**Product**
A four-wheeled patrol robot for epidemic duty. It drives set outdoor routes unmanned, reads faces and body temperatures, and speaks to people.

**Who needs it**
Operators of campuses, hospitals and housing estates, who run their own fleet and pay for every repair. Patrols on foot expose staff to infection.

**Use**
- 1.5 m/s on paved ground; climb and stop on 12 degree ramps; turn round in a narrow path
- 80 mm clear under the body
- 6.5 hours at an average of 200 W, from 48 V
- Rain and dust: IP54
- Camera looks all round without unwinding, and from 15 degrees down to 80 degrees up. It follows people at 45 degrees/s sideways and 30 degrees/s up and down.
- Slows near people. If it touches someone, at any speed, it stops before the contact turns hard.
- Heard at a few metres, seen at night

**Limits**
- 1,100 long, 750 wide, 1,100 mm high at every camera angle
- 125 kg

**Must take**
- The fleet's tubeless tyres, 13 x 3.00-8 (330 mm across, 80 wide)
- Laser scanner, 103 mm across and 72 high, 0.83 kg
- Zoom and thermal camera modules, 0.5 kg together
- Extinguisher, 75 mm across and 315 long

**Repair**
- One person changes the battery with hand tools, with the robot on its wheels
- A wheel comes off without removing bodywork
- A dead robot can be pushed away

**Volume and cost**
- 100 a year
- Works cost under 15,000 euros, sensors included

**Maker**
A sheet-metal and machine shop. There is no money for moulds or press dies, and its deburring tumbler takes nothing longer than 300 mm.

# The design

**What the route asks of a wheel**

I size the drive at the mass limit, 125 kg. On the 12 degree ramp the pull is 125 x 9.81 x sin 12° = 255 N, or 10.5 N m on each of four wheels of 165 mm radius. That is the easy case. Turning in a narrow path decides more.

**Turning without steering gear**

A steered front axle rolls cleanly, but a 330 mm tyre turned by 30 degrees swings its edge 165 x sin 30° = 82 mm inward. The tyre's inner side stands only 28 mm from the tub, so the body would have to shrink, and the robot still couldn't turn on the spot. I fix all four wheels and steer by the speed difference of the two sides.

The price is torque and tyre wear. With a friction of 0.8, each tyre drags sideways with up to 245 N at a lever of 270 mm, and is driven at a lever of 300. That asks up to 221 N, or 36 N m a wheel. A 400 W motor gives 1.27 N m; through 30:1 at 90% that is 34 N m rated and 68 peak. Spot turns are thus short-time duty at the mass limit. At 3,000 rpm the wheel turns at 100 rpm, which is 1.73 m/s.

**Four drives and a battery between two walls**

The tub is 459 mm wide inside. An inline drive would take 109 for coupling and hub, 82 for the gearbox and 174 for the motor: 365 a side, 730 for two. Right-angle gearboxes let the motors stand upright, and the middle stays free for the battery. One motor a side with a chain would save two motors, but the right chain would cross the battery's way out.

The 48 V, 35 Ah pack holds 1,680 Wh; 6.5 hours at 200 W takes 1,300. It slides out sideways between the right wheels, where the fenders leave 540 - 2 x 182 = 176 mm for a pack 150 wide.

**Keeping hub and gearbox in line**

A welded tub can't hold a coupling in line. A turned 6061 bell therefore takes the gearbox's spigot in one bore and the hub's in another, both cut in one chucking. Six M8 clamp the tub's side between bell and hub.

The 42CrMo4 shaft runs in two 6205 bearings, 42 mm apart between centres. A jolt of 3 g puts 920 N on a wheel 28.5 mm outside the outer bearing, which then carries 920 x 70.5 / 42 = 1.5 kN, against a static rating of 7.8. In a spot turn the 25 mm journal sees 49 N m, or 32 MPa.

The rims are sand-cast in A356, then turned. Milling each from solid would start with 7 kg of aluminium, and a pattern is cheap over 400 rims a year. Casting asks for draft on the spokes and stock on the turned faces. Air tyres are the only springing; a suspension would cost four sets of arms and move the couplings.

**A body from flat sheet**

With no moulds, the body is laser-cut, folded and welded: a tub of 2.5 mm S235 that carries the loads, and a shell of 2 mm 5052 over it. The tub's floor lies 100 mm up, with nothing under it. Left open, its five 4 mm drains would let in dust and the 1 mm wire that IP5X keeps out. Each therefore holds a sintered bronze plug with pores of 0.06 mm, glued in from above after coating and flush underneath; water seeps out through it. Two welded boxes this long won't match closely, so I leave 6 mm a side between them, seal it with a lip on the tub's rim, and fill it with chosen shims at seven hem screws. Long blanks don't fit the tumbler, so their edges are brushed round; small pieces such as the battery door and sun hood are kept within its 300 mm.

The scanner's hood has a sloping foot, a sealing groove and a window. At 100 a year it is printed in PA12.

**Looking up and all round**

Tilting the camera about its own middle would balance it, but the box's lower rear corner sweeps 103 mm and the hood's front edge 123. Over a pan housing that ends at 828, the head would reach about 1,055 mm, and the drive would have to climb to the camera. Instead, two arms swing the camera about a shaft in the housing. It stands 991 mm high when level and about 1,017 at worst.

The swing costs torque: 4.7 N m with the camera laid back. Geared servos with brakes would do it, but the cost aim points to steppers with stock 60-tooth worm wheels, which hold without a brake. At the tilt's speed the stepper gives 0.4 N m; times 60 and 35% efficiency, that is 8.4 N m. The pan has 0.27 x 60 x 0.35 = 5.7 N m at 60 degrees/s. On the 12 degree ramp the laid-back camera asks 4.7 x sin 12° = 1.0 N m of it, plus what acceleration takes.

The swing also makes a trap. On arms of 95 mm the camera box would lie 54 mm behind the shaft at 90 degrees; the housing reaches 52, so the gap would close to 2 mm. Sensors that aren't safety rated can't guard fingers there. The arms are therefore 120 long: the gap stays at 27, where a finger needs 25, for 0.9 N m more torque and 22 mm more height. A hand is thicker, so past 60 degrees the computer moves at only 10 degrees/s, and only while the sensors find nobody within 1 m. The push on a hand must be measured before release. If it proves harmless, the slow zone can go; if not, the arms must grow until a hand fits, or the gap needs a safety-rated guard.

The sun hood swings out to 238 mm from the pan axis. It would pass a whip aerial 242 behind that axis by only 3 mm, so the aerial stands 255 behind it, at the roof's rear edge, with 16 to spare.

**Touching people**

A rolled S355 bar, 20 x 30 x 3, carries a rubber contact edge with 18 mm of travel. From 0.2 m/s the robot should stop within 7. Both scanners and the nose sonars hold the drivers to that speed when something is near. A sprung bumper would add travel, but also length and joints to repair. Nor would it do: stopping from 1.73 m/s at a friction of 0.8 takes 1.73² / (2 x 0.8 x 9.81) = 0.191 m plus reaction, and more on wet ground. The length limit leaves 105 mm, the tyres 36 behind the bar's ends and the edge its 18; less 27 for an edge at the tail, that is 132. A safety-rated scanner must therefore look ahead and to both sides, and bring the robot down to 0.2 m/s before anyone can reach it. Someone who steps out from cover is still hit hard, so the route must be slow at such places; the operators have yet to be asked whether they accept that. Sides and tail need contact edges too, which add width and length and must leave the wheels and the battery door free.

**Leads that part in few places**

Drivers, computer and relays sit on the deck and its two inner frames, and are wired in the open. The shell has one plug and the head another. A 12-way slip ring in the pan axis allows endless turning; the camera's lead runs through the hollow tilt shaft. The stop chain cuts the wheel and head drives but leaves computer and cameras on.

Speakers sit behind the shoulders, with two lamps on the bonnet and two strobes on the roof.

**Building and mending it**

The tub is welded and coated, then takes drives, hubs and the wired deck. The shell comes down over it, followed by fenders, wheels, head and battery. The head's four M8 pass through the roof into the inner frames, so the thin roof doesn't carry it. The drawback is that the shell comes off only after the head. Side covers and bonnet hatches serve smaller jobs.

**Against the brief**

- Size: met as drawn; 995 long, 680 wide, about 1,017 high at the worst tilt. Length and width are open until the safety-rated scanner and the added edges are placed.
- Mass: met by estimate as drawn, 100 to 112 kg; open until the safety-rated scanner and the added edges are counted in, and to be weighed.
- Speed: met on dry ground with nobody near, 1.73 m/s; open on wet ground until the safety-rated scanner is shown to see far enough for the longer stop. Ramp: climbing met, 10.5 of 34 N m; holding on the brakes to be tested. Turning on the spot: met within peak torque, 36 of 68 N m, in a circle 1.2 m across.
- Clearance: met, 100 mm.
- Run time and voltage: met by calculation for a new pack, using 77% of it at 48 V; what age and frost take from the other 380 Wh has to be worked out.
- IP54: to be tested; the plugs in the floor's drains have pores of 0.06 mm, against the 1 mm wire that IP5X keeps out.
- Camera range: met with nobody within 1 m, 20 down to 90 up, endless round; missed with someone nearer, as it then ends at 60. Pan speed: met, 60 degrees/s. Tilt speed: 40 degrees/s up to 60 degrees, missed above that. Both misses stay until the camera's gap is made safe for a hand.
- Slowing near people: to be tested; the sensors that do it, and that guard the camera's gap, aren't safety rated.
- Soft contact: to be tested at 0.2 m/s; missed at full speed, where the bar is rigid behind its 18 mm, and at the sides and tail, which have no contact edge.
- Speech and lights: to be tested.
- Driving the route unmanned and reading faces: to be tested. Body temperatures: not shown; the thermal camera's error outdoors, through its germanium window, has to be worked out and checked against a black body.
- Tyres, scanner, cameras and extinguisher: met, all fitted at their given sizes.
- Battery change: met, four screws and a plug. Wheel change: met, four bolts with the fender in place, but there are no lifting eyes, so a jack is needed.
- Pushing a dead robot: to be tested; one handle lifts all four brakes, but the push must still turn four gearboxes and motors.
- Volume: not shown; the design needs casting patterns but no moulds or dies, and the shop's hours for 100 a year have to be added up.
- Cost: not costed; the parts list must be priced before release. Folded sheet, stock worm wheels, steppers and the missing suspension serve it; the safety-rated scanner works against it.

The model that follows doesn't have the safety-rated scanner and the added edges yet. Their places, the scanner's view and their wiring into the stop chain still have to be worked out, and they hold up its release.

design.py (build123d, millimetres) builds the pieces and their assembly, and ends with product, the parts list, where each made piece names the folder of its shop programs. Its other words: bodies: what moves as one, the first standing still; joins: how the copies of a body hold; joints: a tree, each at 0 in the pose drawn; stops: copies that meet at the end of a range; couples: gears, screws, belts and cables; rolls: how it runs on the floor; cables: drawn only; order: each copy with the way it comes from, and how far; show: about six seconds of the product at work; along: threaded on before the wire is fixed; yearly: how many are made in a year; spec: the ratings, loads, sizes and flows of such a product; drives: what moves each axis; tools: tool points with their payload. Part 1 of 5:

FILE: design.py
"""Four-wheeled, skid-steered epidemic patrol robot with a pan-tilt camera. x points to the tail; -y is the robot's left."""
import itertools
import math
from collections import defaultdict

from build123d import *


# ---------------------------------------------------------------- sizes
# Running gear. Stations along an axle are measured from the centre plane.
TYRE_D, TYRE_W, WHEELBASE, TRACK = 330, 80, 540, 600
AXLE_X, AXLE_Z, WHEEL_Y = WHEELBASE / 2, TYRE_D / 2, TRACK / 2
BEAD_R, LIP_R, BEAD_HALF, RIM_HALF = 101, 117, 25, 30  # 8 inch bead seat
BEAD_GRIP, SEAT_W, SEAT_TAPER, HUMP, RIM_BLEND = 0.6, 8, 5, (0.7, 13.5), 3  # the tyre's bead is moulded BEAD_GRIP under its seat; a hump keeps it there
BARREL_R, WELL_R, WELL_HALF, BACK_LIP_R, MOUTH_R = 86, 91, 9, 115, 98  # the tyre is levered over the back flange
SPOKES, SPOKE_ANGLE, SPOKE_BACK, WINDOW_R, WINDOW_AT = 5, 86, 12, 49, 107
BOSS_R, RECESS_R, RECESS_Z, LUG_PCD, LUG_ANGLE, LUG_SEAT, LUG_BORE, PILOT_D = 50, 45, 21, 68, 26, 11, 16, 36
CAP_D, CAP_H = 44, 16
VALVE_D, VALVE_SEAT, VALVE_NUT = 11.3, 6.1, 5  # ETRTO valve hole; the foot's depth under the well, and the nut's height
VALVE_R, VALVE_TIP = 75, 26  # the stem points outboard through a window, and ends inside the rim's face
FLANGE_D, FLANGE_Y, SEAL_D, JOURNAL_D, STUB_D = 88, 290, 30, 25, 22
BEARING_D, BEARING_W, BEARING_Y, NUT_Y, STUB_Y = 52, 15, (222, 264), 216, 179  # 6205
HOUSING_Y, HOUSING_D, SPIGOT_D, HUB_FLANGE, HUB_PCD = (215, 288), 68, 72, (122, 9), 104
KEY, KEY_DEPTH, KEY_Y, COUPLING_Y, COUPLING_D, COUPLING_HUB = (6, 32), 3.5, (152, 196), (135, 213), 55, 30
CIRCLIP_GROOVE, SPACER_D, SPACER_BORE, SPACER_L = (55, 2.15), 32, JOURNAL_D + 0.2, BEARING_Y[1] - BEARING_Y[0] - BEARING_W
GEAR_FACE, GEAR_PCD, GEAR_SPIGOT, GEAR_FRAME, MOTOR_Y = 120, 58, 40, 70, 38
BELL_D, BELL_FLOOR, BELL_FLANGE, BELL_ACCESS, PILOT_PLAY = 80, 8, 13, 8, 0.03

# Shell: sizes of its inner faces
SKIN, SKIN_R, HALF_W, HEM_Z, CREASE_Z, ROOF_Z, ROOF_HALF = 2, 2, 238, 292, 499, 568, 177
NOSE_X, NOSE_HALF, NOSE_Z, CORNER_X, TAIL_X, SLOPE = -423, 95, 399, -378, 358, 24
CHEEK_ANGLE = math.atan2(CORNER_X - NOSE_X, HALF_W - NOSE_HALF)
HEM_SCREW_Z, SONAR_HOLE, GASKET_T, GASKET_FITTED = 304, 18.3, 2, 1.7
FOAM_T, FOAM_FITTED, STANDOFF_D = 3, 2, 7.1  # closed-cell EPDM sponge, squeezed by a third down to standoffs or spacers
NOSE_SONAR_Z, CHEEK_SONAR, SIDE_SONARS, TAIL_SONARS = 350, 95, [(-170, 471), (204, 471)], [(y, 380) for y in (-180, 180)]
SPEAKER_X, SPEAKER_SCREWS = 92, 62
# Outlines on the bonnet: up the slope from the nose, and across
LOWER_HATCH, UPPER_HATCH = [(44, 93), (78, 207), (250, 216), (290, 206)], [(294, 186), (410, 148)]
LOWER_OPENING, UPPER_OPENING = [(66, 84), (86, 122), (268, 122)], [(316, 135), (392, 116)]
HATCH_BOLTS, UPPER_SCREWS = [(150, -144), (150, 144)], [(u, y) for u in (303, 401) for y in (-135, -45, 45, 135)]
HATCH_STUDS = [(55, 0)] + [(u, s * y) for u, y in ((55, 76), (90, 134), (212, 134), (279, 126), (279, 42)) for s in (-1, 1)]  # flush under the paint
HATCH_SEAL = [(46, 88), (78, 156), (290, 156), (296, 184), (408, 147)]
LAMP_FOOT, LAMP_GROMMET, LAMP_PIVOT, LAMP_LUG = (274, 188), (335, 150), 17, 26
POD_PLAN, POD_TOP, POD_WALL, POD_WINDOW, POD_JAMB = [(-372, 42), (-335, 72), (-238, 72)], 528, 3, (464, 510), -315
POD_SCREWS, POD_ROOF, SCANNER_GROMMET = [(u, s * y) for u, y in ((78, 44), (192, 61)) for s in (-1, 1)], 4, (250, -25)
LIDAR_X, LIDAR_D, LIDAR_H, LIDAR_SCREWS, SCANNER_SCREWS, LIDAR_OPENING = -305, 103, 72, 88, 44, (134, 124)
LIDAR_SEAL_Z, LIDAR_CORD, LIDAR_GROOVE = 458.5, 3, (2.4, 4)  # O-ring, squeezed by a fifth
# Side covers, along x and z, with their screws
COVERS = {"Front": ([(-335, 351), (-50, 341), (45, 453), (-160, 453), (-335, 372)], [(-322, 361), (-240, 406), (-157, 444), (-63, 444), (26, 444), (-55, 351), (-190, 356)]),
          "Rear": ([(12, 339), (310, 351), (215, 453), (85, 453), (-3, 353)], [(10, 353), (50, 399), (90, 444), (211, 444), (290, 359), (151, 354)])}
COVER_LAND = 19
FENDER_R, FENDER_W, FENDER_SPAN, FENDER_CORNER, FENDER_SCREW_R, FENDER_SCREWS, FENDER_LIP = 180, 100, 140, 40, 172, (8, 70, 90, 110), (160, 122)  # angles from the low end; a long key passes over the tyre
BUMPER_X, BUMPER_Z, BUMPER_R, BUMPER_SPAN, BUMPER_BAR, BUMPER_ARM = -523, 197, 1000, 34, (20, 30, 3), 60
BUMPER_BOLTS, BUMPER_T = (80, 18), 5
BOTTLE_FOOT, BOTTLE_LEAN, BOTTLE_D, BOTTLE_L, BOTTLE_OFF = (332, 419), 37, 75, 255, 43
HOLDER_T, HOLDER_W, HOLDER_L, HOLDER_STOP = 4, 56, 252, 17
HOLDER_SCREWS, CLIP_AT, CLIP_T, CLIP_W, CLIP_FREE = (18, 52), (52, 180), 0.8, 20, 6
CLIP_LEAN, CLIP_WRAP, CLIP_FLARE, CLIP_LIP = 50, 130, 60, 12  # degrees round the bottle from the base; the lips' angle and length
CLIP_THROAT, CLIP_JAW_FREE = 7, 15  # the run from a jaw to its lip, and the degrees that a jaw is rolled further than it sits
AERIALS, WHIP, STROBE, STROBE_FEET, STROBE_FOOT = (343, 130), (343, 0), (102, 150), 160, (24, 36)  # the sun hood swings out to 238 from the pan axis
GLAND_AT, GLAND_THREAD, GLAND_H, HEAD_LEAD_D = (224, 0), (12, 1.5, 8), 22, 6  # takes the head's lead through the roof; a thread is size, pitch and length
GROMMET_HOLE, GROMMET_GRIP = 12, (0.5, 0.3)  # a grommet's neck is moulded larger than its hole, and each lip into the sheet
GNSS_AT = (225, 85)  # behind the pan base
# The tail's fittings, across and up
STOP_AT, RESET_AT, KEY_AT, CHARGE_AT, MIC_AT, FAN_AT, INLET_AT = (0, 515), (0, 450), (-70, 515), (0, 385), (70, 515), (110, 440), (-110, 440)
FAN_HOLES, FILTER_T, PANEL_HOLE = 71.5, 12, 22.3  # IEC 60947 panel hole
RELEASE_AT, RELEASE_L = (-170, 250), 60  # the brakes' handle, in the tub's tail
BRAKE_LEVER, BRAKE_ABUTMENT = (20, 176, 122), 135  # a brake's lever beside, over and along its axle, and the height of its cable's stop

# Tub: sizes of its inner faces
TUB_T, TUB_R, CLEARANCE, TUB_TOP, CHIN_X, CHIN_ANGLE = 2.5, 2.5, 100, 319, -330, 35
HEM_GAP, HEM_SHIM = 6, (20, 17)  # play a side of the welded shell over the welded tub, which stray by 3 each over their length; shims fill it at the screws
HEM_SEAL, HEM_SEAL_WALL = 9, 1.5  # the seal's reach down the tub's rim, and its wall
HEM_LIP = (0.3, 3)  # its lip stands out 11 when free, and is drawn bent in: the squeeze and the height of its edge
DRAIN_D, DRAINS, DRAIN_FLANGE = 4, (-310, -115, 0, 115, 335), (8, 1.5)  # each drain holds a porous plug, whose flange lies on the floor
WALL, TUB_OUT = TUB_T + HEM_GAP, HALF_W - HEM_GAP
FLOOR_Z, TUB_HALF, TUB_TAIL, TUB_NOSE = CLEARANCE + TUB_T, HALF_W - WALL, TAIL_X - WALL, NOSE_X + WALL
TUB_NOSE_HALF, TUB_CORNER = NOSE_HALF - WALL * math.tan(CHEEK_ANGLE / 2), CORNER_X + WALL * math.tan(math.pi / 4 - CHEEK_ANGLE / 2)
# Battery bay, deck and inner frames
BATTERY, BATTERY_HANDLE, LEDGE_Z, RUNNER_T, RUNNER = (150, 410, 155), (110, 39, 20), 116, 2, (20, 25)  # RUNNER: width of the ledge, height of the guide
MAT, MAT_Y, MAT_T, PAD, PAD_FITTED = (140, 30), 150, 3, (100, 20, 10), 7
BATTERY_Y, BATTERY_Z = PAD_FITTED - TUB_HALF + BATTERY[1] / 2, LEDGE_Z + BATTERY[2] / 2
BATTERY_PLUG = (-30, BATTERY[1] / 2 + 18, 48)
DOORWAY, DOOR, DOOR_T, DOOR_HOLES, DOOR_EAR = (156, 159), (174, 181), 4, (188, 146), 18  # between the right wheels
BEAM_X, BEAM_T, BEAM_HOLE, DECK_Z, DECK_T, DECK = 155, 2, 110, 275, 3, (380, 448)
DECK_SCREWS, DECK_PORT, DECK_TOP = [(x, y) for x in (-172, 172) for y in (-205, 205)], (-90, -200), DECK_Z + DECK_T
FRAME_Y, FRAME_L, FRAME_T, FRAME_FLANGE, FRAME_FEET, FRAME_UNITS, UNIT_HOLES = 95, 196, 3, 48, [(x, 70) for x in (-50, 0, 50)], (345, 465), (150, 70)
RAIL_X, RAIL_L, RAIL_SCREWS = -125, 400, 375
DECK_UNIT, DECK_UNIT_X, DECK_UNIT_SCREWS, DECK_UNITS = (44, 60, 28), -45, 44, {"Inertial unit": 0, "Amplifier": 194, "Remote receiver": -80, "Precharge unit": -150}
SOCKET_AT, SOCKET, PLUG_H, SOCKET_SCREWS = (110, 195), (100, 44, 68), 60, 82  # the shell's one connector, behind the right rear cover
SIGNAL_BOARD, SIGNAL_HOLES, HEAD_BOARD, HEAD_HOLES, BOARD_T, BOARD_LIFT = (120, 80), (110, 70), (92, 50), (84, 42), 1.6, 5

# Pan-tilt head, about the pan axis
PAN_X, MOUNT_Z, MOUNT_W, MOUNT_T, FOOT_PCD = 88, 600, 204, 3, 180
POST_D, POST_L = 20, MOUNT_Z - MOUNT_T - ROOF_Z - SKIN
BASE_FLANGE, BASE_D, BASE_H, BASE_WALL, BASE_FLOOR = (200, 9), 156, 56, 6, 9
BASE_STEP, BASE_BREAK = (3.5, 5), 0.5  # the step under the turntable's skirt, wide and high, and the chamfer of the turned edges
BASE_DRAIN_D, BASE_DRAIN_R, MOUNT_HOLE = 5, 33, 76  # a drain in the base's floor, beside the spindle's flange, and the roof mount's opening under it
HEAD_PLUG, HEAD_PLUG_Z, SPOT_FACE = (19, 38), 30, (22, 1)  # the head's one connector, in the back of its base
HEAD_SOCKET_THREAD, HEAD_PLUG_THREAD, HEAD_SOCKET_FLANGE = (16, 1, 10), (14, 1, 9), (20, 3)
TABLE_Z, TABLE_T, PLATE_T, TILT_Z, BODY_HALF, BARREL, SHOULDER_Z = 666, 8, 10, 790, 50, 36, 768
PLATE_TOP, CHEEK_Y, CHEEK_T, REBATE = TABLE_Z + PLATE_T, 79, 12, 4
HEAD_SHAFT, HEAD_BEARING, HEAD_BEARING_W, HUB_D, HUB_Z, LOWER_BEARING_Z = 20, 32, 7, 42, 621, 628  # 6804
SPINDLE_FLANGE, SPINDLE_PCD, SPINDLE_TOP, SPINDLE_BORE, TABLE_PCD, PAN_SPACER = (54, 8), 40, 704, 9, 72, (20.2, 24)
SPINDLE_PILOT, SPINDLE_NOTCH, WIRE_SLOT, WIRE_SLOT_ANGLE = 5, (3, 3), (6, 14), 45  # notch for the slip ring's lug and slot for its wires, each wide and deep
SPINDLE_LAND, SPINDLE_LEAD_IN = 24, (0.5, 1.5)  # the seal's land, whose end is the lower 6804's shoulder, and the lip's lead-in, wide and long
CHEEK_SCREWS, COVER_SCREWS, COVER_SCREW_Z, COUNTERBORE, EDGE_R, DRIER_Z = (-22, 22), (-62, 62), 670, (7.5, 4.2), 3, 696
CHEEK_SLOT, CHEEK_SLOT_Z = (28, 5, 2), 738
HEAD_BOARD_Y, CHEEK_DOWELS, CHEEK_POCKET, DRIER, DOWEL, CORD_W = -53.5, (-36, 36), (84, 38, 8), (60, 30, 7), (4, 12), 3
# Past 60 degrees the camera closes on the housing: the computer goes there only at 10 degrees a second, and only while scanners and sonars find nobody within 1 m
TILT_RANGE, OVERTRAVEL = (-20, 90), 0.5  # the stops lie just past the range
STOP_R, STOP_Y, STOP_D, STOP_L, STOP_PIN, LIMIT_LEAD = 22, 74, 6, 16, (5.5, 25.5), 6  # a limit switch trips LIMIT_LEAD degrees off its middle
SWITCH, SWITCH_HOLES, SWITCH_GAP = (22, 8, 8), (12, 18), 0.8
ARM_Y, ARM_T, ARM_W, ARM_L, ARM_POCKET, ARM_BOSS, ARM_PCD = 92, 10, 75, 120, 6.5, 56, 38
ARM_SCREWS = [(x, v) for x in (-33, 33) for v in (20, 107)]
ARM_ROOM, ARM_CHANNEL, ARM_NECK, LEAD_WAY, END_FLOOR = 47, (36, 35), (10, 30), 24, 5
ARM_PLUG, ARM_PLUG_AT, ARM_PLUG_NOSE = (14, 14, 5.5), 50, (11, 7, 3.5)  # each half of the camera lead's connector, and where they meet up the right arm
ARM_KEY, ARM_KEY_DEPTH, ARM_KEY_Y, ARM_GROOVE, BOSS_RING, BOSS_GROOVE = (5, 10), 3, 96.5, (54, 4), (48, 2), (2.5, 1.5)  # grooves: across or wide, and wide or deep
BOX_W, BOX_H, BOX_WALL, BOX_R, BOX_X, BOX_LIFT, END_T = 160, 120, 5, 16, (-82, 77), 79, 8  # BOX_LIFT leaves a finger 27 beside the housing at 90 degrees
BOX_Z = TILT_Z + BOX_LIFT + BOX_H / 2
END_SCREWS, END_SCREW_IN, HOOD_SCREW_Z = (-45, 45), 6.5, 26
# Each end of the tube is milled out, by a cut a side and to a depth: the O-ring passes the screw holes in the mouth untouched, and runs up a ramp into the seat
END_MOUTH, END_SEAT, END_RAMP, END_BREAK = (1.75, 9.5), (0.75, 19), (0.8, 30), (0.5, 45)  # ramp and broken edge: width and angle
END_ROOT, END_SPIGOT, END_PLAY = 9, 18, 0.15  # the spigot's lengths in the mouth and in all, and its play a side
END_CORD, END_GROOVE, END_GROOVE_IN = 2.5, (3.2, 2), 14.4  # O-ring, squeezed by a fifth between the groove's floor and the seat
EYE_D, EYE_Y, GLASS, STRIP, STRIP_Y = 34, 27, (38, 2), (10, 74, 3), 63
HOOD_T, HOOD_HALF, HOOD_X, HOOD_DROP, HOOD_RAKE, HOOD_NOTCH = 1.5, 83, (-106, 102), 52, 22, (34, 12)
SLED_T, SLED_PLAY, SLED_X, SLED_TOP, SLED_SCREWS = 2.5, 0.6, (-62, 40), 30, [(x, y) for x in (-52, -32) for y in (-EYE_Y, EYE_Y)]
NET_SWITCH, NET_X, NET_SCREWS = (44, 36, 12), 16, (-14, 14)
# Worm drive of pan and tilt, along the worm from the mesh
MODULE, TEETH, WORM_D, WORM_HALF, WHEEL_W, BACKLASH = 1, 60, 16, 11, 10, 0.04
LEAD_ANGLE = math.asin(MODULE / WORM_D)
LEAD, WHEEL_D = math.pi * MODULE / math.cos(LEAD_ANGLE), MODULE * TEETH / math.cos(LEAD_ANGLE)
CENTRES, BLOCK_HALF, BLOCK_Z, BLOCK_FLANGE, BLOCK_WINDOW, BLOCK_MOUTH = (WORM_D + WHEEL_D) / 2, 14, (-31, 28), (31, 6), (44, 13, 6), 16
BLOCK_FIX, BLOCK_SCREWS, BLOCK_DOWELS = 25, (-10, 10), (-23, 23)
WORM_BEARING, WORM_SEAT, WORM_SHIM, WORM_COLLAR, WORM_END, WORM_FLAT = (8, 22, 7), 21, 0.2, 12, 46, (3.5, 6)  # 608
WHEEL_OUT, GASH_R, WHEEL_HUB, WHEEL_SHIM, WHEEL_KEY = 62.8, 12, (36, 8), 1, (6, 16)
NEMA, STEPPER_W, STEPPER_L, MOTOR_PLATE_T, PLATE_SCREWS, BELT_SPAN, BELT_SET = 31, 42.3, 60, 3, (21, 19), 36, 1.5
PULLEY_TEETH, PULLEY_D, PULLEY_HUB, PULLEY_Z, BELT = 20, 18.34, (16, 6), 32, (6, 1.2)  # HTD 3M
RING_ARM_T, RING_POSTS, RING_POST_L, RING_PCD, RING_FLANGE = 3, [(-39, -12), (39, -12)], 30, 24, (32, 2.4)
RING_D, RING_L, RING_ROTOR, RING_LUG = 12.5, 20, (7.8, 12), (2.6, 7, 2.5)  # the capsule ends under the tilt's stepper; the lug's width, reach and height
TIGHT = 0.02  # interference of a bearing in its N7 seat, of a dowel, and of a key in its P9 way

# ---------------------------------------------------------------- helpers
MIN = (Align.CENTER, Align.CENTER, Align.MIN)
MAX = (Align.CENTER, Align.CENTER, Align.MAX)
PITCH = {3: 0.5, 4: 0.7, 5: 0.8, 6: 1, 8: 1.25}
CLEAR = {3: 3.4, 4: 4.5, 5: 5.5, 6: 6.6, 8: 9}
SETTING = {5: 7}  # holes with room to set a piece
SPACERS = {4: 8, 5: 12, 8: 16}  # outside of the nylon spacers that screws draw up to, through sponge
CLINCH = {4: (5.4, 7.9, 2), 5: (6.4, 8.7, 2), 6: (8.7, 11, 4), 8: (10.5, 12.7, 5.5)}  # shank, body, height
FLIP, SIDES = Rot(180, 0, 0), (-1, 1)


def spot(point, way=(0, 0, 1), along=None):
    """A place at a point, with its z along way."""
    return Location(Plane(origin=point, x_dir=along, z_dir=way))


def ring_of(count, d, start=0, z=0):
    return [Rot(0, 0, start + 360 * k / count) * Pos(d / 2, 0, z) for k in range(count)]


def corners(w, h, z=0):
    return [Pos(a * w / 2, b * h / 2, z) for a in SIDES for b in SIDES]


def both_sides(half):
    """A symmetric outline from its half at +y."""
    return [(u, -v) for u, v in half] + half[::-1]


def inset(points, by):
    """A convex outline, moved in all round."""
    face = Face(Wire.make_polygon(points))
    return Face(face.outer_wire().offset_2d(-by, kind=Kind.INTERSECTION))


def rounded(face, radius):
    return face.fillet_2d(radius, face.vertices())


def drill(d, places, depth=4, above=4):
    """Holes from above each place to a depth under it."""
    with Locations(*[p * Pos(0, 0, above) for p in places]):
        Cylinder(d / 2, depth + above, align=MAX, mode=Mode.SUBTRACT)


def tap(size, places, depth):
    """Blind threads, with the tap drill three pitches deeper."""
    drill(size, places, depth, 0)
    drill(size - PITCH[size], places, depth + 3 * PITCH[size], 0)


def countersink(size, places):
    with Locations(*places):
        Cone(0, 1.12 * size + 0.1, 1.12 * size + 0.1, align=MAX, mode=Mode.SUBTRACT)


def ream(size, places, depth):
    """Blind seats for dowels, with the drill 1 deeper."""
    drill(size, places, depth, 0)
    drill(round(size - 0.2, 1), places, depth + 1, 0)


def keyway(key, floor, z, run_out=0):
    """For a key DIN 6885 A on the +y side of a shaft; run_out opens it toward one end."""
    with BuildSketch(Plane(origin=(0, floor, z + run_out / 2), x_dir=(0, 0, 1), z_dir=(0, 1, 0))) as slot:
        SlotOverall(key[1] + abs(run_out), key[0] - TIGHT)
    return Solid.extrude(slot.sketch.face(), (0, key[0], 0))


def section_of(profile, blends=(), radius=4):
    """A half section (radius, z), rounded at the corners listed."""
    section = Face(Wire.make_polygon([(r, 0, z) for r, z in profile]))
    return section.fillet_2d(radius, [section.vertices().sort_by_distance((r, 0, z))[0] for r, z in blends]) if blends else section


def turned(profile, blends=(), radius=4):
    return Solid.revolve(section_of(profile, blends, radius), 360, Axis.Z)


def folded(thickness, radius, out, *facets):
    """Sheet that lies on flat facets, on the side out of the first, and is bent where a facet shares an edge with an earlier one."""
    edges = lambda loop: list(zip(loop, loop[1:] + loop[:1]))
    normal = lambda loop: sum((a.cross(b) for a, b in edges(loop)), Vector()).normalized()
    loops, joints = [[Vector(p) for p in facet] for facet in facets], []
    if normal(loops[0]).dot(Vector(out)) < 0:
        loops[0].reverse()
    for k, loop in enumerate(loops[1:], 1):
        parent, a, b, c, d = next((j, a, b, c, d) for j in range(k) for a, b in edges(loops[j]) for c, d in edges(loop)
                                  if max((p - a).length + (p - b).length for p in (c, d)) < (b - a).length + 1e-6)
        if (b - a).dot(d - c) > 0:
            loop.reverse()
        joints.append((parent, k, a, (b - a).normalized()))
    faces, zones = [Face(Wire.make_polygon(loop)) for loop in loops], []
    for parent, child, a, along in joints:
        up, next_up = normal(loops[parent]), normal(loops[child])
        angle, inward, onward = math.acos(up.dot(next_up)), up.cross(along), along.cross(next_up)
        convex = onward.dot(up) < 0
        back = (radius if convex else radius + thickness) * math.tan(angle / 2)
        for k, way in ((parent, inward), (child, onward)):
            strip = [a + along * s + way * w for s, w in ((-2000, -1), (2000, -1), (2000, back), (-2000, back))]
            faces[k] = faces[k].cut(Face(Wire.make_polygon(strip))).face()
        zones.append((parent, child, a, along, up, inward, onward, back, angle, convex))
    solids = [Solid.extrude(face, normal(loop) * thickness) for face, loop in zip(faces, loops)]
    for parent, child, a, along, up, inward, onward, back, angle, convex in zones:
        spans = [[(Vector(v) - a).dot(along) for v in faces[k].vertices() if abs((Vector(v) - a).dot(way) - back) < 1e-5] for k, way in ((parent, inward), (child, onward))]
        start, end = (a + inward * back + along * s for s in (max(map(min, spans)), min(map(max, spans))))
        section = Face(Wire.make_polygon([start, end, end + up * thickness, start + up * thickness]))
        axis = Axis(start - up * radius, along) if convex else Axis(start + up * (radius + thickness), -along)
        solids.append(Solid.revolve(section, math.degrees(angle), axis))
    return solids[0].fuse(*solids[1:]).clean()


def thickened(line, thickness):
    """The section of a sheet on the outer side of an open line."""
    return max((Face(line.offset_2d(thickness, side=side)) for side in (Side.LEFT, Side.RIGHT)), key=lambda face: face.area)


def across(path, y0, y1):
    """The facets of a strip from y0 to y1 along a path (x, z)."""
    return [[(a[0], y0, a[1]), (b[0], y0, b[1]), (b[0], y1, b[1]), (a[0], y1, a[1])] for a, b in zip(path, path[1:])]


def bonnet_z(x):
    return NOSE_Z + (x - NOSE_X) * math.tan(math.radians(SLOPE))


def bonnet_x(z):
    return NOSE_X + (z - NOSE_Z) / math.tan(math.radians(SLOPE))


def chin_z(x):
    return FLOOR_Z + (CHIN_X - x) * math.tan(math.radians(CHIN_ANGLE))


# Places on the shell's inner faces, with z pointing out
BONNET = Pos(NOSE_X, 0, NOSE_Z) * Rot(0, -SLOPE, 0)
HATCH = BONNET * Pos(0, 0, SKIN + FOAM_FITTED)


def flank(s, x, z):
    return spot((x, s * HALF_W, z), (0, s, 0), (-s, 0, 0))


def nose(y, z):
    return spot((NOSE_X, y, z), (-1, 0, 0), (0, -1, 0))


def cheek(s, run, z):
    return spot((NOSE_X + run * math.sin(CHEEK_ANGLE), s * (NOSE_HALF + run * math.cos(CHEEK_ANGLE)), z), (-math.cos(CHEEK_ANGLE), s * math.sin(CHEEK_ANGLE), 0),
                (-s * math.sin(CHEEK_ANGLE), -math.cos(CHEEK_ANGLE), 0))


def tail(y, z):
    return spot((TAIL_X, y, z), (1, 0, 0), (0, 1, 0))


def roof(x, y):
    return Pos(x, y, ROOF_Z)


def shoulder(s):
    return spot((SPEAKER_X, s * (HALF_W + ROOF_HALF) / 2, (CREASE_Z + ROOF_Z) / 2), (0, s * (ROOF_Z - CREASE_Z), HALF_W - ROOF_HALF), (1, 0, 0))


def axle(x, s):
    """A wheel's place: z runs out along the axle from the centre plane, y is up."""
    return spot((x, 0, AXLE_Z), (0, s, 0), (-s, 0, 0))


def lifted(places, by):
    return [p * Pos(0, 0, by) for p in places]


def behind(places, by=0):
    return [p * Pos(0, 0, -by) * FLIP for p in places]


def fender_screws(x, s):
    """The first lies under the shell's hem."""
    return [flank(s, x - math.copysign(FENDER_SCREW_R, x) * math.cos(math.radians(a)), AXLE_Z + FENDER_SCREW_R * math.sin(math.radians(a))) for a in FENDER_SCREWS]


def high_screws(s):
    """The fenders' screws in the shell, over the tub's rim."""
    return [p for x in (-AXLE_X, AXLE_X) for p in fender_screws(x, s)[1:]]


def low_screws(s):
    return [fender_screws(x, s)[0] for x in (-AXLE_X, AXLE_X)]


AXLES = [(x, s) for x in (-AXLE_X, AXLE_X) for s in SIDES]
NOSE_SCREWS = [nose(0, HEM_SCREW_Z), *(cheek(s, 75, HEM_SCREW_Z) for s in SIDES)]
TAIL_SCREWS = [tail(y, HEM_SCREW_Z) for y in (-120, 120)]
SIDE_SCREWS = {s: [flank(s, 0, HEM_SCREW_Z)] for s in SIDES}
RELEASE = tail(*RELEASE_AT) * Pos(0, 0, -WALL)
BUMPER_SCREWS = [nose(s * BUMPER_BOLTS[0], BUMPER_Z + t * BUMPER_BOLTS[1]) * Pos(0, 0, -HEM_GAP) for s in SIDES for t in SIDES]
NOSE_SONARS = [nose(0, NOSE_SONAR_Z), *(cheek(s, CHEEK_SONAR, NOSE_SONAR_Z) for s in SIDES)]
FOOT_BOLTS = [Pos(PAN_X, 0) * p for p in ring_of(4, FOOT_PCD, 45)]
STROBE_SCREWS = [roof(STROBE[0] + a * STROBE_FEET / 2, s * STROBE[1]) for a in SIDES for s in SIDES]
STROBE_PORTS = [roof(STROBE[0], s * STROBE[1]) for s in SIDES]
LAMP_FEET, LAMP_PORTS = ([Pos(u, s * y) for s in SIDES] for u, y in (LAMP_FOOT, LAMP_GROMMET))
DOOR_AT = spot((0, TUB_OUT, BATTERY_Z), (0, 1, 0), (-1, 0, 0))
DOOR_SCREWS = [DOOR_AT * p for p in corners(*DOOR_HOLES)]
HOLDER = flank(-1, *BOTTLE_FOOT) * Rot(0, 0, 90 + BOTTLE_LEAN)  # x runs up the bottle


# ---------------------------------------------------------------- tub and inner frame
def make_tub_pan():
    """Chin, floor and tail wall in one sheet"""
    chin = [(x, y, chin_z(x)) for x, y in both_sides([(CHIN_X, TUB_HALF), (TUB_CORNER, TUB_HALF), (TUB_NOSE, TUB_NOSE_HALF)])]
    with BuildPart() as part:
        add(folded(TUB_T, TUB_R, (0, 0, -1), *across([(CHIN_X, FLOOR_Z), (TUB_TAIL, FLOOR_Z), (TUB_TAIL, TUB_TOP)], -TUB_HALF, TUB_HALF), chin))
        drill(DRAIN_D, [Pos(x, 0, FLOOR_Z) for x in DRAINS])
        drill(CLINCH[5][0], TAIL_SCREWS, WALL)
        drill(PANEL_HOLE, [RELEASE])
    return part.part


def make_tub_side(door=False):
    """Drawn along x and z; the right one has the battery's doorway"""
    under = TUB_T / math.cos(math.radians(CHIN_ANGLE))
    outline = [(TUB_CORNER, chin_z(TUB_CORNER) - under), (CHIN_X - TUB_T * math.tan(math.radians(CHIN_ANGLE / 2)), CLEARANCE), (TUB_TAIL + TUB_T, CLEARANCE),
               (TUB_TAIL + TUB_T, TUB_TOP), (TUB_CORNER, TUB_TOP)]
    with BuildPart() as part:
        with BuildSketch():
            Polygon(*outline, align=None)
            with Locations((-AXLE_X, AXLE_Z), (AXLE_X, AXLE_Z)):
                Circle(SPIGOT_D / 2 + 0.15, mode=Mode.SUBTRACT)
                with PolarLocations(HUB_PCD / 2, 6):
                    Circle(CLEAR[8] / 2, mode=Mode.SUBTRACT)
            with Locations(*[(p.position.X, p.position.Z) for p in SIDE_SCREWS[1] + low_screws(1) + DOOR_SCREWS * door]):
                Circle(CLINCH[5][0] / 2, mode=Mode.SUBTRACT)
            if door:
                with Locations((0, BATTERY_Z)):
                    RectangleRounded(*DOORWAY, 8, mode=Mode.SUBTRACT)
        extrude(amount=TUB_T)
    return part.part


def make_tub_nose():
    plan = [(TUB_CORNER, -TUB_HALF), (TUB_NOSE, -TUB_NOSE_HALF), (TUB_NOSE, TUB_NOSE_HALF), (TUB_CORNER, TUB_HALF)]
    left, front, right = ([(*a, chin_z(a[0])), (*b, chin_z(b[0])), (*b, TUB_TOP), (*a, TUB_TOP)] for a, b in zip(plan, plan[1:]))
    with BuildPart() as part:
        add(folded(TUB_T, TUB_R, (-1, 0, 0), front, left, right))
        drill(CLINCH[5][0], NOSE_SCREWS, WALL)
        drill(CLINCH[6][0], BUMPER_SCREWS)
        drill(GROMMET_HOLE, [nose(0, BUMPER_Z)], WALL)  # lead of the bumper's edge
    return part.part


def make_cross_beam():
    """End wall of the battery bay"""
    with BuildPart() as part:
        add(folded(BEAM_T, BEAM_T, (1, 0, 0), *across([(BEAM_X, FLOOR_Z), (BEAM_X, DECK_Z), (DECK[0] / 2, DECK_Z)], -TUB_HALF, TUB_HALF)))
        drill(BEAM_HOLE, [spot((BEAM_X, y, 188), (1, 0, 0)) for y in (-150, 0, 150)])
        drill(CLINCH[5][0], [Pos(x, y, DECK_Z) for x, y in DECK_SCREWS if x > 0])
    return part.part


def make_battery_runner():
    """A Z section on the floor, along which the battery slides"""
    (ledge, guide), x = RUNNER, BATTERY[0] / 2 + 1
    with BuildPart() as part:
        add(folded(RUNNER_T, RUNNER_T, (1, 0, 0), *across([(x - ledge, FLOOR_Z), (x - ledge, LEDGE_Z), (x, LEDGE_Z), (x, LEDGE_Z + guide)], -TUB_HALF, TUB_HALF)))
    return part.part


def door_outline():
    """Waisted between the fenders, with an ear for each screw."""
    (w, h), (x, y), ear = (v / 2 for v in DOOR), (v / 2 for v in DOOR_HOLES), DOOR_EAR / 2
    quarter = [(x + ear, h), (x + ear, y - ear), (w, y - ear - DOOR_EAR)]
    side = quarter + [(u, -v) for u, v in quarter[::-1]]
    return rounded(Face(Wire.make_polygon(side + [(-u, -v) for u, v in side])), 4)


def make_battery_door():
    with BuildPart() as part:
        extrude(door_outline(), DOOR_T, dir=(0, 0, 1))
        drill(CLEAR[5], corners(*DOOR_HOLES))
    return part.part


def make_door_gasket():
    with BuildPart() as part:
        with BuildSketch():
            RectangleRounded(DOOR[0] - 2, DOOR[1] - 2, 12)
            RectangleRounded(*DOORWAY, 8, mode=Mode.SUBTRACT)
        extrude(amount=FOAM_T)
    return part.part


def make_battery_pad():
    """One at each end of the battery"""
    with BuildPart() as part:
        with BuildSketch():
            RectangleRounded(*PAD[:2], 4)
        extrude(amount=PAD[2])
    return part.part


def make_battery_mat():
    """Under the deck; it keeps the battery down in a jolt"""
    with BuildPart() as part:
        with BuildSketch():
            RectangleRounded(*MAT, 5)
        extrude(amount=MAT_T)
    return part.part


def make_deck():
    """Lid of the battery bay and heat spreader"""
    with BuildPart() as part:
        with BuildSketch():
            RectangleRounded(*DECK, 8)
            with Locations(DECK_PORT):
                Circle(16, mode=Mode.SUBTRACT)
        extrude(amount=DECK_T)
        drill(CLEAR[5], [Pos(x, y) for x, y in DECK_SCREWS] + [Pos(PAN_X + s * x, s * y) for s in SIDES for x, y in FRAME_FEET])
        drill(CLINCH[5][0], [Pos(RAIL_X, s * RAIL_SCREWS / 2) for s in SIDES])
        drill(CLEAR[4], [Pos(DECK_UNIT_X, y + s * DECK_UNIT_SCREWS / 2) for y in DECK_UNITS.values() for s in SIDES])
        drill(CLEAR[4], [Pos(*SOCKET_AT) * Pos(s * SOCKET_SCREWS / 2, 0) for s in SIDES])
        drill(3, [Pos(PAN_X, 0) * p for p in corners(*SIGNAL_HOLES)])  # M3
    return part.part


def make_inner_frame():
    """Carries the head on the deck, and the drivers or the computer on its back; x points out from the robot's middle"""
    toe = FRAME_Y - FRAME_FLANGE
    with BuildPart() as part:
        add(folded(FRAME_T, FRAME_T, (0, 0, 1), *across([(toe, DECK_TOP), (FRAME_Y, DECK_TOP), (FRAME_Y, ROOF_Z), (toe, ROOF_Z)], -FRAME_L / 2, FRAME_L / 2)))
        drill(CLINCH[5][0], [Pos(y, -x, DECK_TOP) for x, y in FRAME_FEET])
        drill(CLINCH[8][0], [p for p in ring_of(4, FOOT_PCD, 45, ROOF_Z) if p.position.X > 0])
        for z in FRAME_UNITS:
            web = spot((FRAME_Y, 0, z), (1, 0, 0), (0, 1, 0))
            drill(CLEAR[4], [web * p for p in corners(*UNIT_HOLES)])
    return part.part


# ---------------------------------------------------------------- wheel drive; z runs out along the axle
def motor_bell_profile():
    """Outside and bore, each from the gearbox out."""
    r, flange, pilot, room = BELL_D / 2, HUB_FLANGE[0] / 2, GEAR_SPIGOT / 2, SPIGOT_D / 2
    outside = [(r - 1, GEAR_FACE), (r, GEAR_FACE + 1), (r, TUB_HALF - BELL_FLANGE - 3), (r + 3, TUB_HALF - BELL_FLANGE), (flange, TUB_HALF - BELL_FLANGE), (flange, TUB_HALF)]
    return outside, [(pilot + 0.5, GEAR_FACE), (pilot, GEAR_FACE + 0.5), (pilot, GEAR_FACE + BELL_FLOOR), (room, GEAR_FACE + BELL_FLOOR), (room, TUB_HALF - 1), (room + 1, TUB_HALF)]


def make_motor_bell():
    """Centres the gearbox on the hub's spigot, by two H7 bores of one chucking, and clamps the tub's side against the hub's flange"""
    outside, bore = motor_bell_profile()
    with BuildPart() as part:
        add(turned(outside + bore[::-1]))
        drill(CLEAR[6], ring_of(4, GEAR_PCD, 45, GEAR_FACE + BELL_FLOOR), BELL_FLOOR, 0)
        drill(8, ring_of(6, HUB_PCD, z=TUB_HALF), BELL_FLANGE)  # M8
        drill(BELL_ACCESS, [spot((0, BELL_D / 2, y), (0, 1, 0)) for y in KEY_Y], 6)  # for the key of the coupling's set screws
    return part.part


def hub_housing_profile():
    """Outside and bore, each from the inner end out."""
    (y0, y1), r, seat, spigot = HOUSING_Y, HUB_FLANGE[0] / 2, BEARING_Y[1] + BEARING_W, (SPIGOT_D - PILOT_PLAY) / 2
    outside = [(spigot - 1, y0), (spigot, y0 + 1), (spigot, TUB_OUT), (r, TUB_OUT), (r, TUB_OUT + HUB_FLANGE[1]),
               (HOUSING_D / 2 + 3, TUB_OUT + HUB_FLANGE[1]), (HOUSING_D / 2, TUB_OUT + HUB_FLANGE[1] + 3), (HOUSING_D / 2, y1 - 2), (HOUSING_D / 2 - 2, y1)]
    return outside, [(BEARING_D / 2 + 1, y0), (BEARING_D / 2 - TIGHT / 2, y0 + 1), (BEARING_D / 2 - TIGHT / 2, seat), (23.5, seat), (23.5, y1 - 0.5), (24, y1)]


def make_hub_housing():
    """Seats for two 6205 bearings and a 30 x 47 x 7 seal"""
    outside, bore = hub_housing_profile()
    with BuildPart() as part:
        add(turned(outside + bore[::-1]))
        with Locations((0, 0, BEARING_Y[0])):
            Cylinder(CIRCLIP_GROOVE[0] / 2, CIRCLIP_GROOVE[1], align=MAX, mode=Mode.SUBTRACT)  # groove for a DIN 472 circlip, 52 x 2
        drill(CLEAR[8], ring_of(6, HUB_PCD, z=TUB_OUT), above=HUB_FLANGE[1])
    return part.part


def wheel_shaft_profile():
    """The inner side from the stub to the flange, and the outer side on to the pilot."""
    stub, journal, shoulder_y = STUB_D / 2 - 0.01, JOURNAL_D / 2, BEARING_Y[1] + BEARING_W
    inner = [(stub - 1, STUB_Y), (stub, STUB_Y + 1), (stub, NUT_Y - 3), (journal - 1, NUT_Y - 3), (journal, NUT_Y - 2), (journal, shoulder_y),
             (SEAL_D / 2 - 0.6, shoulder_y), (SEAL_D / 2, shoulder_y + 1), (SEAL_D / 2, FLANGE_Y - 1.5), (SEAL_D / 2 + 1.5, FLANGE_Y), (FLANGE_D / 2, FLANGE_Y)]
    return inner, [(FLANGE_D / 2, WHEEL_Y), (PILOT_D / 2 - 0.03, WHEEL_Y), (PILOT_D / 2 - 0.03, WHEEL_Y + 5), (PILOT_D / 2 - 1, WHEEL_Y + 6)]


def make_wheel_shaft():
    inner, outer = wheel_shaft_profile()
    with BuildPart() as part:
        add(turned([(0, STUB_Y), *inner, *outer, (0, WHEEL_Y + 6)]))
        add(keyway(KEY, STUB_D / 2 - KEY_DEPTH, KEY_Y[1]), mode=Mode.SUBTRACT)
        drill(8, ring_of(4, LUG_PCD, SPOKE_ANGLE + LUG_ANGLE, WHEEL_Y), WHEEL_Y - FLANGE_Y)  # M8
    return part.part


def make_bearing_spacer():
    with BuildPart() as part:
        Cylinder(SPACER_D / 2, SPACER_L, align=MIN)
        Hole(SPACER_BORE / 2)
    return part.part


VALVE_AT = spot((-WELL_R, 0, 0), (-1, 0, 0), (0, 0, 1))  # z points into the tyre, x outboard


def rim_bed():
    """Between the flanges, from the inner one out: heel, tapered seat, hump and the ramp into the well, at each side."""
    half = [(BEAD_R, BEAD_HALF), (BEAD_R - SEAT_W * math.tan(math.radians(SEAT_TAPER)), BEAD_HALF - SEAT_W), (BEAD_R + HUMP[0], HUMP[1]), (WELL_R, WELL_HALF)]
    return both_sides(half)


def rim_tread():
    """The turned outside of the rim, from its inner face out."""
    return [(BACK_LIP_R - 1, -RIM_HALF), (BACK_LIP_R, -RIM_HALF + 1), (BACK_LIP_R, -BEAD_HALF - 1.5), (BACK_LIP_R - 3, -BEAD_HALF), *rim_bed(),
            (LIP_R - 3, BEAD_HALF), (LIP_R, BEAD_HALF + 1.5), (LIP_R, RIM_HALF - 1), (LIP_R - 1, RIM_HALF)]


def rim_casting(tread, stock=0):
    """Barrel, five spokes and boss, drafted from the back of the spokes; stock lies on the faces that are turned."""
    inside = [(MOUTH_R + stock, RIM_HALF + stock), (MOUTH_R, RIM_HALF), (BARREL_R + 5, SPOKE_BACK + 8), (BARREL_R, SPOKE_BACK), (BARREL_R + 1, -WELL_HALF - 2),
              (BEAD_R - 6, SEAT_W - BEAD_HALF), (BEAD_R - 5, -BEAD_HALF - 1), (MOUTH_R, -RIM_HALF), (MOUTH_R + stock, -RIM_HALF - stock)]
    with BuildPart() as part:
        add(turned([(0, -stock), (BOSS_R - 5, -stock), (BOSS_R, SPOKE_BACK), (BARREL_R + 2, SPOKE_BACK), (MOUTH_R, 26), (BOSS_R + 8, 29), (RECESS_R + 3, 28),
                    (RECESS_R + stock * 3 / 7, RECESS_Z + stock), (0, RECESS_Z + stock)], [(BOSS_R, SPOKE_BACK)]))
        with Locations(*ring_of(SPOKES, 2 * WINDOW_AT, 180 / SPOKES, SPOKE_BACK)):
            Cone(WINDOW_R - 1.5, WINDOW_R + 1.5, 20, align=MIN, mode=Mode.SUBTRACT)
        add(turned(tread + list(dict.fromkeys(inside)), [] if stock else rim_bed(), RIM_BLEND))
    return part.part


def make_rim():
    with BuildPart() as part:
        add(rim_casting(rim_tread()))
        Hole(PILOT_D / 2)
        drill(CLEAR[8], ring_of(4, LUG_PCD, LUG_ANGLE, LUG_SEAT), LUG_SEAT)
        drill(LUG_BORE, ring_of(4, LUG_PCD, LUG_ANGLE, LUG_SEAT), 0, RIM_HALF)
        drill(VALVE_D, [VALVE_AT], 8)  # for a clamp-in valve
    return part.part


def hub_cap_profile():
    return [(PILOT_D / 2 - 0.5, -8), (PILOT_D / 2 + 0.04, -7), (PILOT_D / 2 + 0.04, 0), (CAP_D / 2, 0), (CAP_D / 2, CAP_H - 4), (CAP_D / 2 - 4, CAP_H)]


def make_hub_cap():
    with BuildPart() as part:
        add(turned([(0, CAP_H), (0, CAP_H - 4), (12.5, CAP_H - 4), (12.5, -8), *hub_cap_profile()]))
    return part.part


# ---------------------------------------------------------------- shell
def grille(place, w, h):
    with BuildSketch(Plane(place)) as slots:
        with GridLocations(0, 8, 1, int(h // 8)):
            SlotOverall(w, 4)
    return slots.sketch


def up_the_pod(x):
    """How far up the slope a place on the scanner pod's gasket lies."""
    return (x - NOSE_X + (2 * SKIN + FOAM_FITTED + GASKET_FITTED) * math.sin(math.radians(SLOPE))) / math.cos(math.radians(SLOPE))


def make_shell_top():
    """Roof, bonnet and tail in one sheet."""
    front = bonnet_x(ROOF_Z)
    bonnet = [(x, y, bonnet_z(x)) for x, y in both_sides([(front, ROOF_HALF), (bonnet_x(CREASE_Z), HALF_W), (CORNER_X, HALF_W), (NOSE_X, NOSE_HALF)])]
    back = [(TAIL_X, y, z) for z, y in both_sides([(ROOF_Z, ROOF_HALF), (CREASE_Z + 1.5, HALF_W - 1.35), (CREASE_Z - 2, HALF_W), (HEM_Z, HALF_W)])]
    with BuildPart() as part:
        add(folded(SKIN, SKIN_R, (0, 0, 1), *across([(front, ROOF_Z), (TAIL_X, ROOF_Z)], -ROOF_HALF, ROOF_HALF), bonnet, back))
        for opening in (LOWER_OPENING, UPPER_OPENING):
            extrude(BONNET * rounded(Face(Wire.make_polygon(both_sides(opening))), 8), 4, both=True, mode=Mode.SUBTRACT)
        drill(CLINCH[8][0], [BONNET * p for p in LAMP_FEET + [Pos(*at) for at in HATCH_BOLTS]])
        drill(STANDOFF_D, [BONNET * Pos(*at) for at in UPPER_SCREWS])
        drill(CLEAR[4], [BONNET * Pos(*at) for at in HATCH_STUDS])
        drill(22, [BONNET * p for p in LAMP_PORTS])
        drill(CLEAR[8], [Pos(0, 0, ROOF_Z) * p for p in FOOT_BOLTS])
        drill(GLAND_THREAD[0] + 0.2, [roof(*GLAND_AT)])
        drill(CLEAR[5], STROBE_SCREWS)
        drill(SETTING[5], TAIL_SCREWS)
        drill(GROMMET_HOLE, STROBE_PORTS)
        drill(16.2, [roof(AERIALS[0], s * AERIALS[1]) for s in SIDES] + [roof(*WHIP), roof(*GNSS_AT)])
        drill(PANEL_HOLE, [tail(*at) for at in (STOP_AT, RESET_AT, KEY_AT, CHARGE_AT)])
        drill(SONAR_HOLE, [tail(*at) for at in (*TAIL_SONARS, MIC_AT)])
        for at in (FAN_AT, INLET_AT):  # for an 80 mm fan and its filter
            extrude(grille(tail(*at), 56, 64), 4, both=True, mode=Mode.SUBTRACT)
            drill(CLEAR[4], [tail(*at) * p for p in corners(FAN_HOLES, FAN_HOLES)])
    return part.part


def make_shell_side(s):
    """Flank and shoulder; s is -1 for the left one."""
    side = [(x, s * HALF_W, z) for x, z in ((CORNER_X, HEM_Z), (TAIL_X + SKIN, HEM_Z), (TAIL_X + SKIN, CREASE_Z), (bonnet_x(CREASE_Z), CREASE_Z), (CORNER_X, bonnet_z(CORNER_X)))]
    top = [(bonnet_x(CREASE_Z), s * HALF_W, CREASE_Z), (TAIL_X + SKIN, s * HALF_W, CREASE_Z), (TAIL_X + SKIN, s * ROOF_HALF, ROOF_Z), (bonnet_x(ROOF_Z), s * ROOF_HALF, ROOF_Z)]
    with BuildPart() as part:
        add(folded(SKIN, SKIN_R, (0, s, 0), side, top))
        for outline, screws in COVERS.values():  # service openings
            extrude(spot((0, s * HALF_W, 0), (0, -1, 0), (1, 0, 0)) * rounded(inset(outline, COVER_LAND), 5), 4, both=True, mode=Mode.SUBTRACT)
            drill(STANDOFF_D, [flank(s, *at) for at in screws])
        drill(SETTING[5], SIDE_SCREWS[s])
        drill(CLINCH[5][0], high_screws(s))
        drill(SONAR_HOLE, [flank(s, *at) for at in SIDE_SONARS])
        drill(4, [shoulder(s) * p for p in [Pos(), *ring_of(6, 16), *ring_of(12, 32), *ring_of(16, 48)]])  # speaker grille
        drill(CLEAR[3], [shoulder(s) * p for p in ring_of(4, SPEAKER_SCREWS, 45)])
        if s < 0:
            drill(CLINCH[5][0], [HOLDER * Pos(u, 0) for u in HOLDER_SCREWS])
    return part.part

def make_shell_nose():
    plan = [(CORNER_X, -HALF_W), (NOSE_X, -NOSE_HALF), (NOSE_X, NOSE_HALF), (CORNER_X, HALF_W)]
    left, front, right = ([(*a, HEM_Z), (*b, HEM_Z), (*b, bonnet_z(b[0])), (*a, bonnet_z(a[0]))] for a, b in zip(plan, plan[1:]))
    with BuildPart() as part:
        add(folded(SKIN, SKIN_R, (-1, 0, 0), front, left, right))
        drill(SONAR_HOLE, NOSE_SONARS)
        drill(SETTING[5], NOSE_SCREWS)
    return part.part


def make_side_cover(which):
    outline, screws = COVERS[which]
    with BuildPart() as part:
        extrude(rounded(Face(Wire.make_polygon(outline)), 3), SKIN, dir=(0, 0, 1))
        drill(CLEAR[4], [Pos(*at) for at in screws])
    return part.part


def make_side_gasket(which):
    outline, screws = COVERS[which]
    with BuildPart() as part:
        extrude(rounded(inset(outline, 1.5), 3), FOAM_T, dir=(0, 0, 1))
        extrude(rounded(inset(outline, COVER_LAND), 5), FOAM_T, dir=(0, 0, 1), mode=Mode.SUBTRACT)
        drill(STANDOFF_D + 0.4, [Pos(*at) for at in screws])
    return part.part


def make_lower_hatch():
    with BuildPart() as part:
        extrude(rounded(Face(Wire.make_polygon(both_sides(LOWER_HATCH))), 4), SKIN, dir=(0, 0, 1))
        drill(LIDAR_OPENING[1], [Pos(LIDAR_OPENING[0], 0)])  # the scanner comes out through it
        drill(GROMMET_HOLE, [Pos(*SCANNER_GROMMET)])
        drill(CLEAR[8], LAMP_FEET + [Pos(*at) for at in HATCH_BOLTS])
        drill(4, [Pos(*at) for at in POD_SCREWS + HATCH_STUDS])
    return part.part


def make_upper_hatch():
    with BuildPart() as part:
        extrude(rounded(Face(Wire.make_polygon(both_sides(UPPER_HATCH))), 4), SKIN, dir=(0, 0, 1))
        drill(CLEAR[4], [Pos(*at) for at in UPPER_SCREWS])
        drill(GROMMET_HOLE, LAMP_PORTS)
    return part.part


def make_hatch_gasket():
    """One frame round both openings"""
    with BuildPart() as part:
        extrude(rounded(Face(Wire.make_polygon(both_sides(HATCH_SEAL))), 4), FOAM_T, dir=(0, 0, 1))
        for opening in (LOWER_OPENING, UPPER_OPENING):
            extrude(rounded(Face(Wire.make_polygon(both_sides(opening))), 8), FOAM_T, dir=(0, 0, 1), mode=Mode.SUBTRACT)
        drill(16.5, [Pos(*at) for at in HATCH_BOLTS])
        drill(8.5, [Pos(*at) for at in HATCH_STUDS])
        drill(STANDOFF_D + 0.4, [Pos(*at) for at in UPPER_SCREWS])
        drill(18, LAMP_PORTS)
    return part.part


def make_scanner_pod():
    """A hood over the laser scanner, open to the front."""
    plan, hatch, base = both_sides(POD_PLAN), HATCH * Pos(0, 0, SKIN + GASKET_FITTED), NOSE_Z
    under_top, outer, r, (deep, wide) = POD_TOP - POD_ROOF, Face(Wire.make_polygon(plan)), LIDAR_D / 2, LIDAR_GROOVE
    with BuildPart() as part:
        extrude(Pos(0, 0, base) * rounded(outer, 4), POD_TOP - base, dir=(0, 0, 1))
        room = Solid.extrude(Pos(0, 0, base) * inset(plan, POD_WALL), (0, 0, under_top - base))
        sill = Solid.make_box(POD_JAMB + POD_WALL - plan[0][0], 200, 100, Plane((plan[0][0], -100, POD_WINDOW[0] - POD_WALL)))
        bosses = [hatch * Pos(*at) * Solid.make_cylinder(9, 26) for at in POD_SCREWS]
        add(room.cut(sill, *bosses), mode=Mode.SUBTRACT)
        split(bisect_by=Plane(hatch))
        low, high = LIDAR_SEAL_Z - wide / 2, LIDAR_SEAL_Z + wide / 2  # a sleeve round the scanner keeps rain out of the shell
        add(Pos(LIDAR_X, 0) * turned([(0, low - 2), (r + deep + 2, low - 2), (r + deep + 2, high + 1), (r + 2.5, high + 3), (r + 2.5, under_top), (0, under_top)]))
        add(Pos(LIDAR_X, 0) * turned([(0, base), (r + 0.6, base), (r + 0.6, low), (r + deep, low), (r + deep, high), (r + 0.6, high), (r + 0.6, under_top), (0, under_top)]), mode=Mode.SUBTRACT)
        with Locations((POD_JAMB, 0, POD_WINDOW[0])):
            Box(100, 200, POD_WINDOW[1] - POD_WINDOW[0], align=(Align.MAX, Align.CENTER, Align.MIN), mode=Mode.SUBTRACT)
        extrude(Pos(0, 0, POD_TOP) * rounded(Face(outer.outer_wire().offset_2d(4, kind=Kind.INTERSECTION)), 6), 3, dir=(0, 0, -1))  # brim
        drill(2.8, behind([hatch * Pos(*at) for at in POD_SCREWS]), 12.5, 0)
        drill(CLEAR[5], [Pos(LIDAR_X, s * LIDAR_SCREWS / 2, POD_TOP) for s in SIDES], POD_ROOF)
        scanner = behind([Pos(LIDAR_X + s * SCANNER_SCREWS / 2, 0, under_top) for s in SIDES])
        drill(CLEAR[4], scanner, 7, 0)
        countersink(4, scanner)
    return part.part


def make_pod_gasket():
    with BuildPart() as part:
        extrude(rounded(Face(Wire.make_polygon(both_sides([(up_the_pod(x), y) for x, y in POD_PLAN]))), 4), GASKET_T, dir=(0, 0, 1))
        drill(LIDAR_OPENING[1], [Pos(LIDAR_OPENING[0], 0)])
        drill(4, [Pos(*at) for at in POD_SCREWS])
    return part.part


def make_strobe_gasket():
    """Under each foot of a strobe, round its screw"""
    with BuildPart() as part:
        with BuildSketch():
            RectangleRounded(*STROBE_FOOT, 2)
            Circle(CLEAR[5] / 2, mode=Mode.SUBTRACT)
        extrude(amount=GASKET_T)
    return part.part


def make_lamp_bracket():
    half, top = LAMP_LUG / 2, LAMP_PIVOT + 8
    ear = [(-13, SKIN), (13, SKIN), (13, top - 10), (6, top), (-6, top), (-13, top - 10)]
    with BuildPart() as part:
        add(folded(SKIN, SKIN_R, (0, 0, -1), *across([(-13, SKIN), (13, SKIN)], -half, half), *([(x, s * half, z) for x, z in ear] for s in SIDES)))
        drill(CLEAR[8], [Pos()])
        drill(CLEAR[5], [spot((0, s * half, LAMP_PIVOT), (0, s, 0)) for s in SIDES])
    return part.part


def make_fender(hand):
    """Rolled strip with round outer corners; hand 1 starts level with the axle at +x, hand -1 at -x."""
    start, r = 0 if hand > 0 else 180 - FENDER_SPAN, FENDER_R + SKIN / 2
    turn = math.degrees(FENDER_CORNER / r) / 2
    half = r * math.sin(math.radians(turn))
    with BuildPart() as part:
        with BuildSketch(Plane.XZ.rotated((0, 0, start))):
            Polygon((FENDER_R, 0), (FENDER_R + SKIN, 0), (FENDER_R + SKIN, FENDER_W), (FENDER_R, FENDER_W), align=None)
        revolve(axis=Axis.Z, revolution_arc=FENDER_SPAN)
        for angle, s in ((start + turn, -1), (start + FENDER_SPAN - turn, 1)):
            with BuildSketch(Plane.YZ.rotated((0, 0, angle)).offset(FENDER_R - 5)):
                Polygon((-s * half, FENDER_W - FENDER_CORNER), (s * (half + 2), FENDER_W - FENDER_CORNER), (s * (half + 2), FENDER_W + 1), (-s * half, FENDER_W + 1), align=None)
                with Locations((-s * half, FENDER_W - FENDER_CORNER)):
                    Circle(FENDER_CORNER - 0.3, mode=Mode.SUBTRACT)
            extrude(amount=10, mode=Mode.SUBTRACT)
    return part.part


def make_fender_lip():
    """Welded under the fender from its low end up, against the flank; turned over for the other hand"""
    inner, span = FENDER_LIP
    with BuildPart() as part:
        with BuildSketch(Plane.XZ):
            Polygon((inner, 0), (FENDER_R, 0), (FENDER_R, SKIN), (inner, SKIN), align=None)
        revolve(axis=Axis.Z, revolution_arc=span)
        drill(SETTING[5], [Rot(0, 0, a) * Pos(FENDER_SCREW_R, 0) for a in FENDER_SCREWS])
    return part.part


def bumper_plane():
    """Across the bumper's end; the bar curves about the z axis."""
    return Plane.XZ.rotated((0, 0, 180 - BUMPER_SPAN / 2))


def make_bumper_bar():
    w, h, wall = BUMPER_BAR
    with BuildPart() as part:
        with BuildSketch(bumper_plane()):
            with Locations((BUMPER_R, 0)):
                RectangleRounded(w, h, 1.5 * wall)
                RectangleRounded(w - 2 * wall, h - 2 * wall, wall / 2, mode=Mode.SUBTRACT)
        revolve(axis=Axis.Z, revolution_arc=BUMPER_SPAN)
        drill(6, [spot((-BUMPER_R, 0, 0), (1, 0, 0))], w, w)  # lead of the edge
    return part.part


def make_bumper_bracket():
    """x runs forward from the tub's nose, z out from the robot's middle."""
    inner, (y, z), tip = BUMPER_ARM, BUMPER_BOLTS, BUMPER_BAR[1] / 2 - 2
    reach = NOSE_X + HEM_GAP - BUMPER_X - BUMPER_R + math.sqrt((BUMPER_R - BUMPER_BAR[0] / 2) ** 2 - (inner + BUMPER_T) ** 2)
    with BuildPart() as part:
        web = [(x, v, inner) for x, v in both_sides([(0, z + 9), (20, z + 9), (reach, tip)])]
        add(folded(BUMPER_T, BUMPER_T, (1, 0, 0), *across([(0, y + 10), (0, inner)], -z - 9, z + 9), web))
        drill(CLEAR[6], [spot((0, s * z, y), (1, 0, 0)) for s in SIDES], above=BUMPER_T)
    return part.part


def make_bottle_holder():
    """A spine up the flank, with a foot under the bottle and a stop over its shoulder."""
    half, r = HOLDER_W / 2, BOTTLE_D / 2
    foot = [(-HOLDER_T, y, z) for z, y in both_sides([(0, half), (16, half), (BOTTLE_OFF - 14, r), (BOTTLE_OFF + 18, r), (BOTTLE_OFF + r + 2, 16)])]
    with BuildPart() as part:
        add(folded(HOLDER_T, HOLDER_T, (0, 0, 1), *across([(-HOLDER_T, 0), (HOLDER_L + HOLDER_T, 0), (HOLDER_L + HOLDER_T, HOLDER_T + HOLDER_STOP)], -half, half), foot))
        drill(CLEAR[5], [Pos(u, 0) for u in HOLDER_SCREWS])
        drill(CLINCH[5][0], [Pos(CLIP_AT[1], 0)])
    return part.part
